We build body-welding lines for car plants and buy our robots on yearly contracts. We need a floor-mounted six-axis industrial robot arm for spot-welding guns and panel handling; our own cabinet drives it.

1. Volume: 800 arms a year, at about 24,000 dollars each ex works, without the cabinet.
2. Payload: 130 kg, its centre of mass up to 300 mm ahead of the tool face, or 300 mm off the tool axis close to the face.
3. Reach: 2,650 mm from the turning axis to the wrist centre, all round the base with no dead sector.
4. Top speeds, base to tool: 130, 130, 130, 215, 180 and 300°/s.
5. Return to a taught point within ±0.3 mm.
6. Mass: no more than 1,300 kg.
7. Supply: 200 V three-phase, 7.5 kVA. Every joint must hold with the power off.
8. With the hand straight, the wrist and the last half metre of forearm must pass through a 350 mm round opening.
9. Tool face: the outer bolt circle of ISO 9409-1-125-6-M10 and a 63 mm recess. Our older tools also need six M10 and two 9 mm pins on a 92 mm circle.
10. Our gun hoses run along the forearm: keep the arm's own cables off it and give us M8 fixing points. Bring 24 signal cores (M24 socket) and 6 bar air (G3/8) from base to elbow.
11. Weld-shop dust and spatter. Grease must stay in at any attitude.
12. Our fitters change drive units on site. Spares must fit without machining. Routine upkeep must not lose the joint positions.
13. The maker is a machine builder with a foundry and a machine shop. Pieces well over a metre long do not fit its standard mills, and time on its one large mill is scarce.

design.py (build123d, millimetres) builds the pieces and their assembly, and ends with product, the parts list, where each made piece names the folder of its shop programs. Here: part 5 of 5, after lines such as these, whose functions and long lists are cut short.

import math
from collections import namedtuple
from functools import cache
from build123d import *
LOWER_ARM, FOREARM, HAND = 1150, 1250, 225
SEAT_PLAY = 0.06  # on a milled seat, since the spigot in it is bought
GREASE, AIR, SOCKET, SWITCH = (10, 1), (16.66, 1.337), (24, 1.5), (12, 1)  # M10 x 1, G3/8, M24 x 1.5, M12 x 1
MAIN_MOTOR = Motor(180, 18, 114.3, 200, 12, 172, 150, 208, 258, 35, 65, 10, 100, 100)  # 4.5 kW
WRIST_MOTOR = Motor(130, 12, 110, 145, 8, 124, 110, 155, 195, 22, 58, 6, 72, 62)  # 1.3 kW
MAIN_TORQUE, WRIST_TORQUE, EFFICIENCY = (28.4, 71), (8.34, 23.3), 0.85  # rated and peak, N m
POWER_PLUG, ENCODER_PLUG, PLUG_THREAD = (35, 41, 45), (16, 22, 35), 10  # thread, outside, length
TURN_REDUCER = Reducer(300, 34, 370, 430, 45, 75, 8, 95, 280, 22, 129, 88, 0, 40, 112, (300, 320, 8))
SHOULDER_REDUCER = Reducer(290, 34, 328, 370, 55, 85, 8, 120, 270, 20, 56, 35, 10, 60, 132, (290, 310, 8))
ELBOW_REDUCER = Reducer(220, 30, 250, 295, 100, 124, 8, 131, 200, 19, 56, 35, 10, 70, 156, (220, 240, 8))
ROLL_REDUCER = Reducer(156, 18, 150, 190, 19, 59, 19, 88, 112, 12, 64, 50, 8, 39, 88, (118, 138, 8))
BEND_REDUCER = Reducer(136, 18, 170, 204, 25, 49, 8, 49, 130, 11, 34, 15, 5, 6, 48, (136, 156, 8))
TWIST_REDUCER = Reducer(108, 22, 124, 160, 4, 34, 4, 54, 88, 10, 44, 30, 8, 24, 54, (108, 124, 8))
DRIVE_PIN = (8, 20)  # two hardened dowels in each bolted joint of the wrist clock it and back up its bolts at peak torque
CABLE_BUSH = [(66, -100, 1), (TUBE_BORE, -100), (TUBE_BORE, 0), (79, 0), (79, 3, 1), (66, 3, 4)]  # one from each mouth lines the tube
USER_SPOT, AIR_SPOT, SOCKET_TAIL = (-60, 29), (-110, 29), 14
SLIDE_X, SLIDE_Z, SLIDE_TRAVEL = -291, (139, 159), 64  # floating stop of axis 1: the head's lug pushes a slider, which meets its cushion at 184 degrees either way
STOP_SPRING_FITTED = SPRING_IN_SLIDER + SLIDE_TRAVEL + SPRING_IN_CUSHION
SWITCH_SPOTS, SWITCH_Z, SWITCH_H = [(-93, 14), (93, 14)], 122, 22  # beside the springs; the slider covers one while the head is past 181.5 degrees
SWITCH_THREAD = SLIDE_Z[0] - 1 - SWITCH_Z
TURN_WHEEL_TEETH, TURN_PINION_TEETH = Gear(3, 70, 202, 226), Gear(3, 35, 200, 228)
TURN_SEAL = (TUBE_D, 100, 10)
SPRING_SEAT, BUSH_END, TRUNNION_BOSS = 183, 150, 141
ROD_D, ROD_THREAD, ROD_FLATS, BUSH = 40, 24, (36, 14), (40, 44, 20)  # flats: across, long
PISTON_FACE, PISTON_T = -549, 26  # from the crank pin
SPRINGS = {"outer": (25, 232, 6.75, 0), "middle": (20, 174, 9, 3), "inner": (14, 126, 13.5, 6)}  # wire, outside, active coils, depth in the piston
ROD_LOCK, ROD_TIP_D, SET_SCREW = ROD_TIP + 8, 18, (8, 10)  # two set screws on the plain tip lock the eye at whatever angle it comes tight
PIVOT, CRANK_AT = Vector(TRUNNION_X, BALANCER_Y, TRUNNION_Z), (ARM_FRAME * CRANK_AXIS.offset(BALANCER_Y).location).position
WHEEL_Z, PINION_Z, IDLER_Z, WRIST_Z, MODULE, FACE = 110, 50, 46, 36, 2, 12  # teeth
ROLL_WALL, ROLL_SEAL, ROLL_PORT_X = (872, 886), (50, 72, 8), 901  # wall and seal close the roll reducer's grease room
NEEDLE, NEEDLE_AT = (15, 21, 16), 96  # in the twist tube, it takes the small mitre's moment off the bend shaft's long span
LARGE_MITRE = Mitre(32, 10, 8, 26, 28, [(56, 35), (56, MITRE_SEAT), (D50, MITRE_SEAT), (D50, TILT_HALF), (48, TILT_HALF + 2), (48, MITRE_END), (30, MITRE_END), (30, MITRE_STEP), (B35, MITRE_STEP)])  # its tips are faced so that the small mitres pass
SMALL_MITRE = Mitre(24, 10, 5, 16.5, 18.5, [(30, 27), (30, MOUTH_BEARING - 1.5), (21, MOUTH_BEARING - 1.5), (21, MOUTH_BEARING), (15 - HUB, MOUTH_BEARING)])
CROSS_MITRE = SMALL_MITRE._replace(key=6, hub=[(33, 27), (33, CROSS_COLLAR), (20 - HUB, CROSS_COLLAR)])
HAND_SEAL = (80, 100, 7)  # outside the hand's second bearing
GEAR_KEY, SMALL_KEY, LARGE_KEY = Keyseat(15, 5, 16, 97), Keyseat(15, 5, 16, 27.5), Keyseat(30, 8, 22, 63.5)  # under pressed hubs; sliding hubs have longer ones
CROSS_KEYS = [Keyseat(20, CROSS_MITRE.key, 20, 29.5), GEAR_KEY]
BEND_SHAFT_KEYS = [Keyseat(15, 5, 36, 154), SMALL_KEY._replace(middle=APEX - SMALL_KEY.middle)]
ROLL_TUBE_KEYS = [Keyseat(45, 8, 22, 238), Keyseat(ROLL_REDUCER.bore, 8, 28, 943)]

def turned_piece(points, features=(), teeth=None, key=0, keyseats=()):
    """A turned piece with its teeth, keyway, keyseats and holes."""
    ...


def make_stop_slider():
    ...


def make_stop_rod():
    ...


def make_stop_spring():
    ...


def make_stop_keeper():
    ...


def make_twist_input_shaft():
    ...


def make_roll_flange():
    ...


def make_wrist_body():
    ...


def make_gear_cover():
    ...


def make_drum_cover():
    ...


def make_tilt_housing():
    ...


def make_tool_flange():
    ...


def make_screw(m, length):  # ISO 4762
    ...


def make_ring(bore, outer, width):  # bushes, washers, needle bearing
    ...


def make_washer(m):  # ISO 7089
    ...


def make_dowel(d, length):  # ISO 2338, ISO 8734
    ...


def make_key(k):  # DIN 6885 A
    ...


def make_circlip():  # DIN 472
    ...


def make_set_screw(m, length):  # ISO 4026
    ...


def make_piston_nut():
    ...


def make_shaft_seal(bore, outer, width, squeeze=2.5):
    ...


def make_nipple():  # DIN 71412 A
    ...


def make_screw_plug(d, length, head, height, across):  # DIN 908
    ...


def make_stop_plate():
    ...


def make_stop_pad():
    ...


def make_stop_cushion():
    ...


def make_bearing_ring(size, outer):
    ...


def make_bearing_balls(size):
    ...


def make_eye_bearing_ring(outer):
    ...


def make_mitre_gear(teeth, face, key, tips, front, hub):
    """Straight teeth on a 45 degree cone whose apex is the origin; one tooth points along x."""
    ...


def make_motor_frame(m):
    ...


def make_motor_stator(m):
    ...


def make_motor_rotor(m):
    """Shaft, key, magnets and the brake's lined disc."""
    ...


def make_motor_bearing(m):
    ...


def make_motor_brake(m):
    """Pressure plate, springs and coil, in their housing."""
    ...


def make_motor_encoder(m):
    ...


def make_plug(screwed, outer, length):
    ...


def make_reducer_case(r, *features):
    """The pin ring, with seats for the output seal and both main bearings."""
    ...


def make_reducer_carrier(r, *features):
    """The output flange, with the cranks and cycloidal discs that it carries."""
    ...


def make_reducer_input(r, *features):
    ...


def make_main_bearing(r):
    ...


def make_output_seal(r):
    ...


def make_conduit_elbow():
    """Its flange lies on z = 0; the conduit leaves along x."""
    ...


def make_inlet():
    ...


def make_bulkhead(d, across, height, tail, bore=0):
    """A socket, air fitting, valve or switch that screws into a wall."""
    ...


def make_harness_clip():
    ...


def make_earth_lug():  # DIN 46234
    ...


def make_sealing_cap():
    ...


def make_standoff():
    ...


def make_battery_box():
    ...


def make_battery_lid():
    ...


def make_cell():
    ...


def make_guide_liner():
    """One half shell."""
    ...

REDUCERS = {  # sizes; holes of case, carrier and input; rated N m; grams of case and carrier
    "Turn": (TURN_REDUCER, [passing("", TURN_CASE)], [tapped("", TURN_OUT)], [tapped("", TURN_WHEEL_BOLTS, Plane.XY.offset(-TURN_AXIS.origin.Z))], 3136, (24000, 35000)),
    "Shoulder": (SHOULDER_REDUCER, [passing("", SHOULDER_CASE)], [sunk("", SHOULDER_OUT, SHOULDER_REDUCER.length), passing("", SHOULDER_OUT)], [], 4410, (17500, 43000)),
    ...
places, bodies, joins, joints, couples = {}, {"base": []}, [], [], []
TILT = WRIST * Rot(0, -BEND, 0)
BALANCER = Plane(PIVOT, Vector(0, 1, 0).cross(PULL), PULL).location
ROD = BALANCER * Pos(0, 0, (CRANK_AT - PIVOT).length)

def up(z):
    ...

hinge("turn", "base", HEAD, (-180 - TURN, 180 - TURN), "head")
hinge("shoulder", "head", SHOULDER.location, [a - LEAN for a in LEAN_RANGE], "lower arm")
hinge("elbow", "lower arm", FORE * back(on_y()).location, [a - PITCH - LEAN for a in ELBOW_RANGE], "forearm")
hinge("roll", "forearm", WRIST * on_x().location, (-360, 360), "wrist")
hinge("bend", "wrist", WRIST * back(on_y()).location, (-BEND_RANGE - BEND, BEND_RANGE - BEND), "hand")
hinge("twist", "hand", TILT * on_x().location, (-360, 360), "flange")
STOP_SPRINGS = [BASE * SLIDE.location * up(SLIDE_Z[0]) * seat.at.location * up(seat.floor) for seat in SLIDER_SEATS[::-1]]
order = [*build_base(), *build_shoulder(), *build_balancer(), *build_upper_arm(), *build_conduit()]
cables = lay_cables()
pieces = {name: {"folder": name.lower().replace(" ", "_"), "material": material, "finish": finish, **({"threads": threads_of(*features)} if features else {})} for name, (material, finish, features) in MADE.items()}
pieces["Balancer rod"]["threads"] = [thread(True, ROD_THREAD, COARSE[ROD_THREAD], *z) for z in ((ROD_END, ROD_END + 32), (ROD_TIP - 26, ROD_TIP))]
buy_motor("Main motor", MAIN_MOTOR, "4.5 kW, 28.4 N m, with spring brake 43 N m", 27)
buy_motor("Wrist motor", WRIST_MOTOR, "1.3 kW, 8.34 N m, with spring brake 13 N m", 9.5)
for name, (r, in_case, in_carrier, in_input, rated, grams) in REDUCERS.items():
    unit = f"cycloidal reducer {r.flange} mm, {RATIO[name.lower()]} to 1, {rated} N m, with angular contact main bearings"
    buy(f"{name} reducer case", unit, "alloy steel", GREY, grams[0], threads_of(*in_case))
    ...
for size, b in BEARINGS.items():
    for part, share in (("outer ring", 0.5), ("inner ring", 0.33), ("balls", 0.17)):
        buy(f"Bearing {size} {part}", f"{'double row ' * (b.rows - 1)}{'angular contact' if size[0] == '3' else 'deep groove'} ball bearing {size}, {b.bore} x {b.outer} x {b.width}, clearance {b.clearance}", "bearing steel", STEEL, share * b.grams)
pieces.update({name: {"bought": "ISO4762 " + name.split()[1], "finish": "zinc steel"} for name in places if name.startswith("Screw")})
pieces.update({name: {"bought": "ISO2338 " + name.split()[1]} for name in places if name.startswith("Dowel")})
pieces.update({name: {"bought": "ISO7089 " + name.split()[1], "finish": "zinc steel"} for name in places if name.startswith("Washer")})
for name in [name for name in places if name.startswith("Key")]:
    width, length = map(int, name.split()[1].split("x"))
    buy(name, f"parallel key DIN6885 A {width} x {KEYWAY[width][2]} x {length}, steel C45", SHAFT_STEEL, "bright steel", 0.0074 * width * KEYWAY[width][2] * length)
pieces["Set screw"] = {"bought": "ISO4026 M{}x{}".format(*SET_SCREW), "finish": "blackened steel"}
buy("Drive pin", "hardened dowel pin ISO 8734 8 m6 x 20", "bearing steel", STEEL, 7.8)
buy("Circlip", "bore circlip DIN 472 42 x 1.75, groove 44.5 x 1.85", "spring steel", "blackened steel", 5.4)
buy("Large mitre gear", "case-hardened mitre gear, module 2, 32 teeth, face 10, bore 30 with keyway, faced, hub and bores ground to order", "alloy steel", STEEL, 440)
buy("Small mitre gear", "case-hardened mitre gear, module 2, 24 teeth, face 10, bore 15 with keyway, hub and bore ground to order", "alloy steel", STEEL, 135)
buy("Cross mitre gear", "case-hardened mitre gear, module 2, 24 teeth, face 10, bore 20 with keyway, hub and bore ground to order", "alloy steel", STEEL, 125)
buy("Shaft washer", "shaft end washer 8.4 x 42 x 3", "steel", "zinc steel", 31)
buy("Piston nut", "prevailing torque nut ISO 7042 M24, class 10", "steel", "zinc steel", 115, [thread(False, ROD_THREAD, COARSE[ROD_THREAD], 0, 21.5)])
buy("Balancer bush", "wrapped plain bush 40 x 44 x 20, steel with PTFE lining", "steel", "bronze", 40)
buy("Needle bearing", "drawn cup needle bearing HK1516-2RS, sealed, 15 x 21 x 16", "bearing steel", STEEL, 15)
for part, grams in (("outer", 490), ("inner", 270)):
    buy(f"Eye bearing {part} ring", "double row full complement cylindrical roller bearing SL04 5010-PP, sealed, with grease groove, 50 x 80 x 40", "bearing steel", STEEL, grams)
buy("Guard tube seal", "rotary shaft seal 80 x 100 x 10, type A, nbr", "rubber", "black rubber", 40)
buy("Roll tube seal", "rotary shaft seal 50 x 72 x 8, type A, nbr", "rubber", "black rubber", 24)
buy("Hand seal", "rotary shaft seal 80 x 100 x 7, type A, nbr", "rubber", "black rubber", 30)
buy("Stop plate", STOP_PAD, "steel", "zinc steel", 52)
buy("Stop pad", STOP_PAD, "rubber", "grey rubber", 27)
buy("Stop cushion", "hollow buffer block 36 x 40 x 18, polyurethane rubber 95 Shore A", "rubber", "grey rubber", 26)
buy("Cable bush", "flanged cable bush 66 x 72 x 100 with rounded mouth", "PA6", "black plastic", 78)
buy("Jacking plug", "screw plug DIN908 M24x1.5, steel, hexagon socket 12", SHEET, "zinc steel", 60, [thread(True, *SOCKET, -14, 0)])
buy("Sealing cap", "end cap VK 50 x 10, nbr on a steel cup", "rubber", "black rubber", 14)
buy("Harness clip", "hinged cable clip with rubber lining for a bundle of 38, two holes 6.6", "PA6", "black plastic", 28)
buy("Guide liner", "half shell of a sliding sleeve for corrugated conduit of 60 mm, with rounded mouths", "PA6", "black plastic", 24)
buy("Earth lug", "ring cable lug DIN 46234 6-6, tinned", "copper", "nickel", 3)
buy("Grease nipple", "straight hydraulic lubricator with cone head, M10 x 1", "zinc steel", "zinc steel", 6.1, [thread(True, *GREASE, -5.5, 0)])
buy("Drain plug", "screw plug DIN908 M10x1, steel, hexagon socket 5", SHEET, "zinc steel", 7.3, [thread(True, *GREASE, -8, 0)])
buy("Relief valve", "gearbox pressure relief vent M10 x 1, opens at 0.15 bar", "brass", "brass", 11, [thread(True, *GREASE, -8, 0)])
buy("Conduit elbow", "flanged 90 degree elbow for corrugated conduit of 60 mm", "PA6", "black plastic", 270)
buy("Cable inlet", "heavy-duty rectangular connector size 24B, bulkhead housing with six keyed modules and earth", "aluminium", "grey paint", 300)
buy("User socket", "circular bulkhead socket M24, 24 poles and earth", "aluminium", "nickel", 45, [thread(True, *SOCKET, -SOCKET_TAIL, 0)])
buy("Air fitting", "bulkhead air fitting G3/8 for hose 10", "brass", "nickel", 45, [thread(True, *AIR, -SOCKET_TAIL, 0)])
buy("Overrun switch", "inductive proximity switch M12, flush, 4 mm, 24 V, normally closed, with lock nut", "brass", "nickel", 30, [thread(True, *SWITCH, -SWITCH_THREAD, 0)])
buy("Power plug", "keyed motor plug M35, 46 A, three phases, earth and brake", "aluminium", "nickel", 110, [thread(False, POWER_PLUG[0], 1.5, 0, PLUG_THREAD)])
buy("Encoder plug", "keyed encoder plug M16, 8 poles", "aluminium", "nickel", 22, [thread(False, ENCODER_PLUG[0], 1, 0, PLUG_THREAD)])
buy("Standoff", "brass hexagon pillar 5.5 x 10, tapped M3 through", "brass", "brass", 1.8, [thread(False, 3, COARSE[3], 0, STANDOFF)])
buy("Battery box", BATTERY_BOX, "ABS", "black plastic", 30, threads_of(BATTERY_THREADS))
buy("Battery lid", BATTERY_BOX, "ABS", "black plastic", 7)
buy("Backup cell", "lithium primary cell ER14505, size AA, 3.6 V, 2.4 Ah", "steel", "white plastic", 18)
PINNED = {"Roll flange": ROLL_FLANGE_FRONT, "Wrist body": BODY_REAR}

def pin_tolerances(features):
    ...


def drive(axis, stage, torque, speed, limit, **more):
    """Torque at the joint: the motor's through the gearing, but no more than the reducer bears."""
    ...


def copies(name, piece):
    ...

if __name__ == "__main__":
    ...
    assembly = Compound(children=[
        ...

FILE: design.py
        *copies("Twist input shaft", make_twist_input_shaft()),  # Twist input shaft
        *copies("Roll flange", make_roll_flange()),  # Roll flange
        *copies("Wrist body", make_wrist_body()),  # Wrist body
        *copies("Gear cover", make_gear_cover()),  # Gear cover
        *copies("Drum cover", make_drum_cover()),  # Drum cover
        *copies("Tilt housing", make_tilt_housing()),  # Tilt housing
        *copies("Tool flange", make_tool_flange()),  # Tool flange
        *copies("Stop slider", make_stop_slider()),  # Stop slider
        *copies("Stop keeper", make_stop_keeper()),  # Stop keeper
        *copies("Stop rod", make_stop_rod()),  # Stop rod
        *copies("Stop spring", make_stop_spring()),  # Stop spring
        *copies("Main motor frame", make_motor_frame(MAIN_MOTOR)),  # Main motor frame
        *copies("Main motor stator", make_motor_stator(MAIN_MOTOR)),  # Main motor stator
        *copies("Main motor rotor", make_motor_rotor(MAIN_MOTOR)),  # Main motor rotor
        *copies("Main motor bearing", make_motor_bearing(MAIN_MOTOR)),  # Main motor bearing
        *copies("Main motor brake", make_motor_brake(MAIN_MOTOR)),  # Main motor brake
        *copies("Main motor encoder", make_motor_encoder(MAIN_MOTOR)),  # Main motor encoder
        *copies("Wrist motor frame", make_motor_frame(WRIST_MOTOR)),  # Wrist motor frame
        *copies("Wrist motor stator", make_motor_stator(WRIST_MOTOR)),  # Wrist motor stator
        *copies("Wrist motor rotor", make_motor_rotor(WRIST_MOTOR)),  # Wrist motor rotor
        *copies("Wrist motor bearing", make_motor_bearing(WRIST_MOTOR)),  # Wrist motor bearing
        *copies("Wrist motor brake", make_motor_brake(WRIST_MOTOR)),  # Wrist motor brake
        *copies("Wrist motor encoder", make_motor_encoder(WRIST_MOTOR)),  # Wrist motor encoder
        *copies("Turn reducer case", make_reducer_case(TURN_REDUCER, *REDUCERS["Turn"][1])),  # Turn reducer case
        *copies("Turn reducer carrier", make_reducer_carrier(TURN_REDUCER, *REDUCERS["Turn"][2])),  # Turn reducer carrier
        *copies("Turn reducer input", make_reducer_input(TURN_REDUCER, *REDUCERS["Turn"][3])),  # Turn reducer input
        *copies("Turn reducer main bearing", make_main_bearing(TURN_REDUCER)),  # Turn reducer main bearing
        *copies("Turn reducer seal", make_output_seal(TURN_REDUCER)),  # Turn reducer seal
        *copies("Shoulder reducer case", make_reducer_case(SHOULDER_REDUCER, *REDUCERS["Shoulder"][1])),  # Shoulder reducer case

        *copies("Shoulder reducer carrier", make_reducer_carrier(SHOULDER_REDUCER, *REDUCERS["Shoulder"][2])),  # Shoulder reducer carrier
        *copies("Shoulder reducer input", make_reducer_input(SHOULDER_REDUCER, *REDUCERS["Shoulder"][3])),  # Shoulder reducer input
        *copies("Shoulder reducer main bearing", make_main_bearing(SHOULDER_REDUCER)),  # Shoulder reducer main bearing
        *copies("Shoulder reducer seal", make_output_seal(SHOULDER_REDUCER)),  # Shoulder reducer seal
        *copies("Elbow reducer case", make_reducer_case(ELBOW_REDUCER, *REDUCERS["Elbow"][1])),  # Elbow reducer case
        *copies("Elbow reducer carrier", make_reducer_carrier(ELBOW_REDUCER, *REDUCERS["Elbow"][2])),  # Elbow reducer carrier
        *copies("Elbow reducer input", make_reducer_input(ELBOW_REDUCER, *REDUCERS["Elbow"][3])),  # Elbow reducer input
        *copies("Elbow reducer main bearing", make_main_bearing(ELBOW_REDUCER)),  # Elbow reducer main bearing
        *copies("Elbow reducer seal", make_output_seal(ELBOW_REDUCER)),  # Elbow reducer seal
        *copies("Roll reducer case", make_reducer_case(ROLL_REDUCER, *REDUCERS["Roll"][1])),  # Roll reducer case
        *copies("Roll reducer carrier", make_reducer_carrier(ROLL_REDUCER, *REDUCERS["Roll"][2])),  # Roll reducer carrier
        *copies("Roll reducer input", make_reducer_input(ROLL_REDUCER, *REDUCERS["Roll"][3])),  # Roll reducer input
        *copies("Roll reducer main bearing", make_main_bearing(ROLL_REDUCER)),  # Roll reducer main bearing
        *copies("Roll reducer seal", make_output_seal(ROLL_REDUCER)),  # Roll reducer seal
        *copies("Bend reducer case", make_reducer_case(BEND_REDUCER, *REDUCERS["Bend"][1])),  # Bend reducer case
        *copies("Bend reducer carrier", make_reducer_carrier(BEND_REDUCER, *REDUCERS["Bend"][2])),  # Bend reducer carrier
        *copies("Bend reducer input", make_reducer_input(BEND_REDUCER, *REDUCERS["Bend"][3])),  # Bend reducer input
        *copies("Bend reducer main bearing", make_main_bearing(BEND_REDUCER)),  # Bend reducer main bearing
        *copies("Bend reducer seal", make_output_seal(BEND_REDUCER)),  # Bend reducer seal
        *copies("Twist reducer case", make_reducer_case(TWIST_REDUCER, *REDUCERS["Twist"][1])),  # Twist reducer case
        *copies("Twist reducer carrier", make_reducer_carrier(TWIST_REDUCER, *REDUCERS["Twist"][2])),  # Twist reducer carrier
        *copies("Twist reducer input", make_reducer_input(TWIST_REDUCER, *REDUCERS["Twist"][3])),  # Twist reducer input
        *copies("Twist reducer main bearing", make_main_bearing(TWIST_REDUCER)),  # Twist reducer main bearing
        *copies("Twist reducer seal", make_output_seal(TWIST_REDUCER)),  # Twist reducer seal
        *copies("Bearing 6002 outer ring", make_bearing_ring("6002", outer=True)),  # Bearing 6002 outer ring
        *copies("Bearing 6002 inner ring", make_bearing_ring("6002", outer=False)),  # Bearing 6002 inner ring
        *copies("Bearing 6002 balls", make_bearing_balls("6002")),  # Bearing 6002 balls
        *copies("Bearing 3905 outer ring", make_bearing_ring("3905", outer=True)),  # Bearing 3905 outer ring
        *copies("Bearing 3905 inner ring", make_bearing_ring("3905", outer=False)),  # Bearing 3905 inner ring
        *copies("Bearing 3905 balls", make_bearing_balls("3905")),  # Bearing 3905 balls
        *copies("Bearing 6006-2RS outer ring", make_bearing_ring("6006-2RS", outer=True)),  # Bearing 6006-2RS outer ring
        *copies("Bearing 6006-2RS inner ring", make_bearing_ring("6006-2RS", outer=False)),  # Bearing 6006-2RS inner ring
        *copies("Bearing 6006-2RS balls", make_bearing_balls("6006-2RS")),  # Bearing 6006-2RS balls
        *copies("Bearing 6201 outer ring", make_bearing_ring("6201", outer=True)),  # Bearing 6201 outer ring
        *copies("Bearing 6201 inner ring", make_bearing_ring("6201", outer=False)),  # Bearing 6201 inner ring
        *copies("Bearing 6201 balls", make_bearing_balls("6201")),  # Bearing 6201 balls
        *copies("Bearing 4202-2RS outer ring", make_bearing_ring("4202-2RS", outer=True)),  # Bearing 4202-2RS outer ring
        *copies("Bearing 4202-2RS inner ring", make_bearing_ring("4202-2RS", outer=False)),  # Bearing 4202-2RS inner ring
        *copies("Bearing 4202-2RS balls", make_bearing_balls("4202-2RS")),  # Bearing 4202-2RS balls
        *copies("Bearing 6816-2RS outer ring", make_bearing_ring("6816-2RS", outer=True)),  # Bearing 6816-2RS outer ring
        *copies("Bearing 6816-2RS inner ring", make_bearing_ring("6816-2RS", outer=False)),  # Bearing 6816-2RS inner ring
        *copies("Bearing 6816-2RS balls", make_bearing_balls("6816-2RS")),  # Bearing 6816-2RS balls
        *copies("Bearing 6910 outer ring", make_bearing_ring("6910", outer=True)),  # Bearing 6910 outer ring
        *copies("Bearing 6910 inner ring", make_bearing_ring("6910", outer=False)),  # Bearing 6910 inner ring
        *copies("Bearing 6910 balls", make_bearing_balls("6910")),  # Bearing 6910 balls
        *copies("Bearing 6910-2RS outer ring", make_bearing_ring("6910-2RS", outer=True)),  # Bearing 6910-2RS outer ring
        *copies("Bearing 6910-2RS inner ring", make_bearing_ring("6910-2RS", outer=False)),  # Bearing 6910-2RS inner ring
        *copies("Bearing 6910-2RS balls", make_bearing_balls("6910-2RS")),  # Bearing 6910-2RS balls
        *copies("Screw M12x35", make_screw(12, 35)),  # Screw M12x35
        *copies("Screw M8x25", make_screw(8, 25)),  # Screw M8x25
        *copies("Screw M4x8", make_screw(4, 8)),  # Screw M4x8
        *copies("Screw M3x8", make_screw(3, 8)),  # Screw M3x8
        *copies("Screw M3x10", make_screw(3, 10)),  # Screw M3x10
        *copies("Screw M3x6", make_screw(3, 6)),  # Screw M3x6
        *copies("Screw M6x12", make_screw(6, 12)),  # Screw M6x12
        *copies("Screw M6x16", make_screw(6, 16)),  # Screw M6x16
        *copies("Screw M8x30", make_screw(8, 30)),  # Screw M8x30
        *copies("Screw M12x50", make_screw(12, 50)),  # Screw M12x50
        *copies("Screw M8x16", make_screw(8, 16)),  # Screw M8x16
        *copies("Screw M16x60", make_screw(16, 60)),  # Screw M16x60
        *copies("Screw M16x130", make_screw(16, 130)),  # Screw M16x130
        *copies("Screw M6x25", make_screw(6, 25)),  # Screw M6x25
        *copies("Screw M10x70", make_screw(10, 70)),  # Screw M10x70
        *copies("Screw M8x35", make_screw(8, 35)),  # Screw M8x35
        *copies("Screw M10x55", make_screw(10, 55)),  # Screw M10x55
        *copies("Screw M6x45", make_screw(6, 45)),  # Screw M6x45
        *copies("Screw M8x40", make_screw(8, 40)),  # Screw M8x40
        *copies("Screw M10x45", make_screw(10, 45)),  # Screw M10x45
        *copies("Screw M8x50", make_screw(8, 50)),  # Screw M8x50
        *copies("Screw M10x40", make_screw(10, 40)),  # Screw M10x40
        *copies("Screw M8x70", make_screw(8, 70)),  # Screw M8x70
        *copies("Screw M8x60", make_screw(8, 60)),  # Screw M8x60
        *copies("Washer M10", make_washer(10)),  # Washer M10
        *copies("Washer M12", make_washer(12)),  # Washer M12
        *copies("Dowel 6x20", make_dowel(6, 20)),  # Dowel 6x20
        *copies("Drive pin", make_dowel(*DRIVE_PIN)),  # Drive pin
        *copies("Set screw", make_set_screw(*SET_SCREW)),  # Set screw
        *copies("Dowel 10x24", make_dowel(10, 24)),  # Dowel 10x24
        *copies("Key 5x16", make_key(GEAR_KEY)),  # Key 5x16
        *copies("Key 5x36", make_key(BEND_SHAFT_KEYS[0])),  # Key 5x36
        *copies("Key 8x22", make_key(LARGE_KEY)),  # Key 8x22
        *copies("Key 6x20", make_key(CROSS_KEYS[0])),  # Key 6x20
        *copies("Key 8x28", make_key(ROLL_TUBE_KEYS[1])),  # Key 8x28
        *copies("Circlip", make_circlip()),  # Circlip
        *copies("Large mitre gear", make_mitre_gear(*LARGE_MITRE)),  # Large mitre gear
        *copies("Small mitre gear", make_mitre_gear(*SMALL_MITRE)),  # Small mitre gear
        *copies("Cross mitre gear", make_mitre_gear(*CROSS_MITRE)),  # Cross mitre gear
        *copies("Shaft washer", make_ring(8.4, 42, 3)),  # Shaft washer
        *copies("Piston nut", make_piston_nut()),  # Piston nut
        *copies("Balancer bush", make_ring(*BUSH)),  # Balancer bush
        *copies("Needle bearing", make_ring(NEEDLE[0] + SEAT_PLAY, *NEEDLE[1:])),  # Needle bearing
        *copies("Eye bearing outer ring", make_eye_bearing_ring(outer=True)),  # Eye bearing outer ring
        *copies("Eye bearing inner ring", make_eye_bearing_ring(outer=False)),  # Eye bearing inner ring
        *copies("Guard tube seal", make_shaft_seal(*TURN_SEAL)),  # Guard tube seal
        *copies("Roll tube seal", make_shaft_seal(*ROLL_SEAL)),  # Roll tube seal
        *copies("Hand seal", make_shaft_seal(*HAND_SEAL)),  # Hand seal
        *copies("Stop plate", make_stop_plate()),  # Stop plate
        *copies("Stop pad", make_stop_pad()),  # Stop pad
        *copies("Stop cushion", make_stop_cushion()),  # Stop cushion
        *copies("Cable bush", turned_piece(CABLE_BUSH)),  # Cable bush
        *copies("Sealing cap", make_sealing_cap()),  # Sealing cap
        *copies("Harness clip", make_harness_clip()),  # Harness clip
        *copies("Guide liner", make_guide_liner()),  # Guide liner
        *copies("Earth lug", make_earth_lug()),  # Earth lug
        *copies("Grease nipple", make_nipple()),  # Grease nipple
        *copies("Drain plug", make_screw_plug(GREASE[0], 8, 14, 3, 5)),  # Drain plug
        *copies("Relief valve", make_bulkhead(GREASE[0], 13, 12, 8)),  # Relief valve
        *copies("Jacking plug", make_screw_plug(SOCKET[0], 14, 29, 4, 12)),  # Jacking plug
        *copies("Conduit elbow", make_conduit_elbow()),  # Conduit elbow
        *copies("Cable inlet", make_inlet()),  # Cable inlet
        *copies("User socket", make_bulkhead(SOCKET[0], 30, 22, SOCKET_TAIL)),  # User socket
        *copies("Air fitting", make_bulkhead(AIR[0], 22, 18, SOCKET_TAIL, 7)),  # Air fitting
        *copies("Overrun switch", make_bulkhead(SWITCH[0], 17, SWITCH_H, SWITCH_THREAD)),  # Overrun switch
        *copies("Power plug", make_plug(*POWER_PLUG)),  # Power plug
        *copies("Encoder plug", make_plug(*ENCODER_PLUG)),  # Encoder plug
        *copies("Standoff", make_standoff()),  # Standoff
        *copies("Battery box", make_battery_box()),  # Battery box
        *copies("Battery lid", make_battery_lid()),  # Battery lid
        *copies("Backup cell", make_cell()),  # Backup cell
    ])

    product = {
        "name": "Six-axis industrial robot arm, 130 kg",
        "yearly": 800,
        "pieces": pieces,
        "bodies": bodies,
        "joins": joins,
        "joints": joints,
        "stops": [{"joint": "turn stop", "at": s * SLIDE_TRAVEL, "between": ["Stop slider-1", f"Stop cushion-{k}"]} for k, s in enumerate((-1, 1), 1)],
        "followers": [{"joint": "turn stop", "between": ["Stop slider-1", "Turning head-1"], "pushed": True}],
        "couples": couples,
        "loops": [{"between": ["balancer rod", "lower arm"], "at": list(CRANK_AT), "axis": [0, 1, 0]}],
        "springs": [{"copy": f"{which.title()} spring-1", "from": ["balancer", list((BALANCER * up(SPRING_SEAT)).position)], "to": ["balancer rod", list((ROD * up(PISTON_FACE - sizes[3])).position)]} for which, sizes in SPRINGS.items()]
        + [{"copy": f"Stop spring-{k}", "from": ["base", list((seat * up(STOP_SPRING_FITTED)).position)], "to": ["turn stop", list(seat.position)]} for k, seat in enumerate(STOP_SPRINGS, 1)],
        "drives": [
            drive("turn", TURN_WHEEL_TEETH.teeth / TURN_PINION_TEETH.teeth, MAIN_TORQUE, 130, 2.5),
            drive("shoulder", 1, MAIN_TORQUE, 130, 2.5),  # the balancer leaves it 3,370 N m at most, at 40 degrees of lean; 3,750 with the payload 300 mm out
            drive("elbow", 1, MAIN_TORQUE, 130, 2.5),
            drive("roll", WHEEL_Z / PINION_Z, WRIST_TORQUE, 215, 2.5),
            drive("bend", WHEEL_Z / PINION_Z, WRIST_TORQUE, 180, 2.5, **{"with": "roll"}),
            drive("twist", WHEEL_Z / PINION_Z, WRIST_TORQUE, 300, 2.5, **{"with": "bend"})],  # its motor turns with roll too
        "tools": [{"on": "Tool flange-1", "at": list((TILT * Pos(HAND, 0, 0)).position), "payload_kg": 130}],
        # Rails, all from the controller's cabinet, which holds the six servo drives, the brake outputs and the two-channel stop circuit that cuts them:
        #   200 V three-phase from drives 1 to 3, 33 A (84 A peak): power inlet, a 17 mm cable each (4 x 6 mm2) to the power plugs of turn, shoulder and elbow motor
        #   200 V three-phase from drives 4 to 6, 11 A (28 A peak): power inlet, a 9 mm cable each (4 x 1.5 mm2) to the power plugs of roll, bend and twist motor
        #   24 V brake outputs, 1 A each: a pair of cores in each motor's power cable
        #   5 V encoder supply and data, 0.2 A each: signal inlet, a 6 mm cable to each encoder plug
        #   3.6 V encoder backup, under 1 mA: each cell by its own lead to a diode on the backup board, signal inlet, a pair of cores in each encoder cable
        #   24 V overrun inputs of the stop circuit, 10 mA: signal inlet, a 4 mm cable to each of the two switches under the stop slider
        #   earth: power inlet to the lug in the base, and a core in each motor's power cable
        # All that pass axis 1 are robot cables made for a twist of 360 degrees a metre either way; the turn asks 225.
        "cables": cables,
        "order": order,
        "show": [
            {"move": {"turn": -35, "shoulder": 62, "elbow": 22, "bend": -22}, "seconds": 1.4},
            {"move": {"twist": 90}, "seconds": 0.5},
            {"move": {"turn": 20, "shoulder": 15, "elbow": 20, "bend": 60, "roll": 90}, "seconds": 1.3},
            {"move": {"turn": 75, "shoulder": 45, "elbow": 30, "bend": 115, "roll": 170, "twist": -120}, "seconds": 1.3},
            {"move": {"turn": 0, "shoulder": 0, "elbow": 0, "bend": 0, "roll": 0, "twist": 0}, "seconds": 1.6}],
        "tolerances": {**{name: pin_tolerances(features) for name, features in PINNED.items()}, "together": [["Elbow housing", "Gear case"], ["Wrist body", "Gear cover"]]},
        "stands": False,
        "mounted": ["Base-1"],
        "spec": {"grams": 1300000, "volts": 200, "watts": 7500, "mates": [["Tool flange-1", "PCD 125"]]},
    }
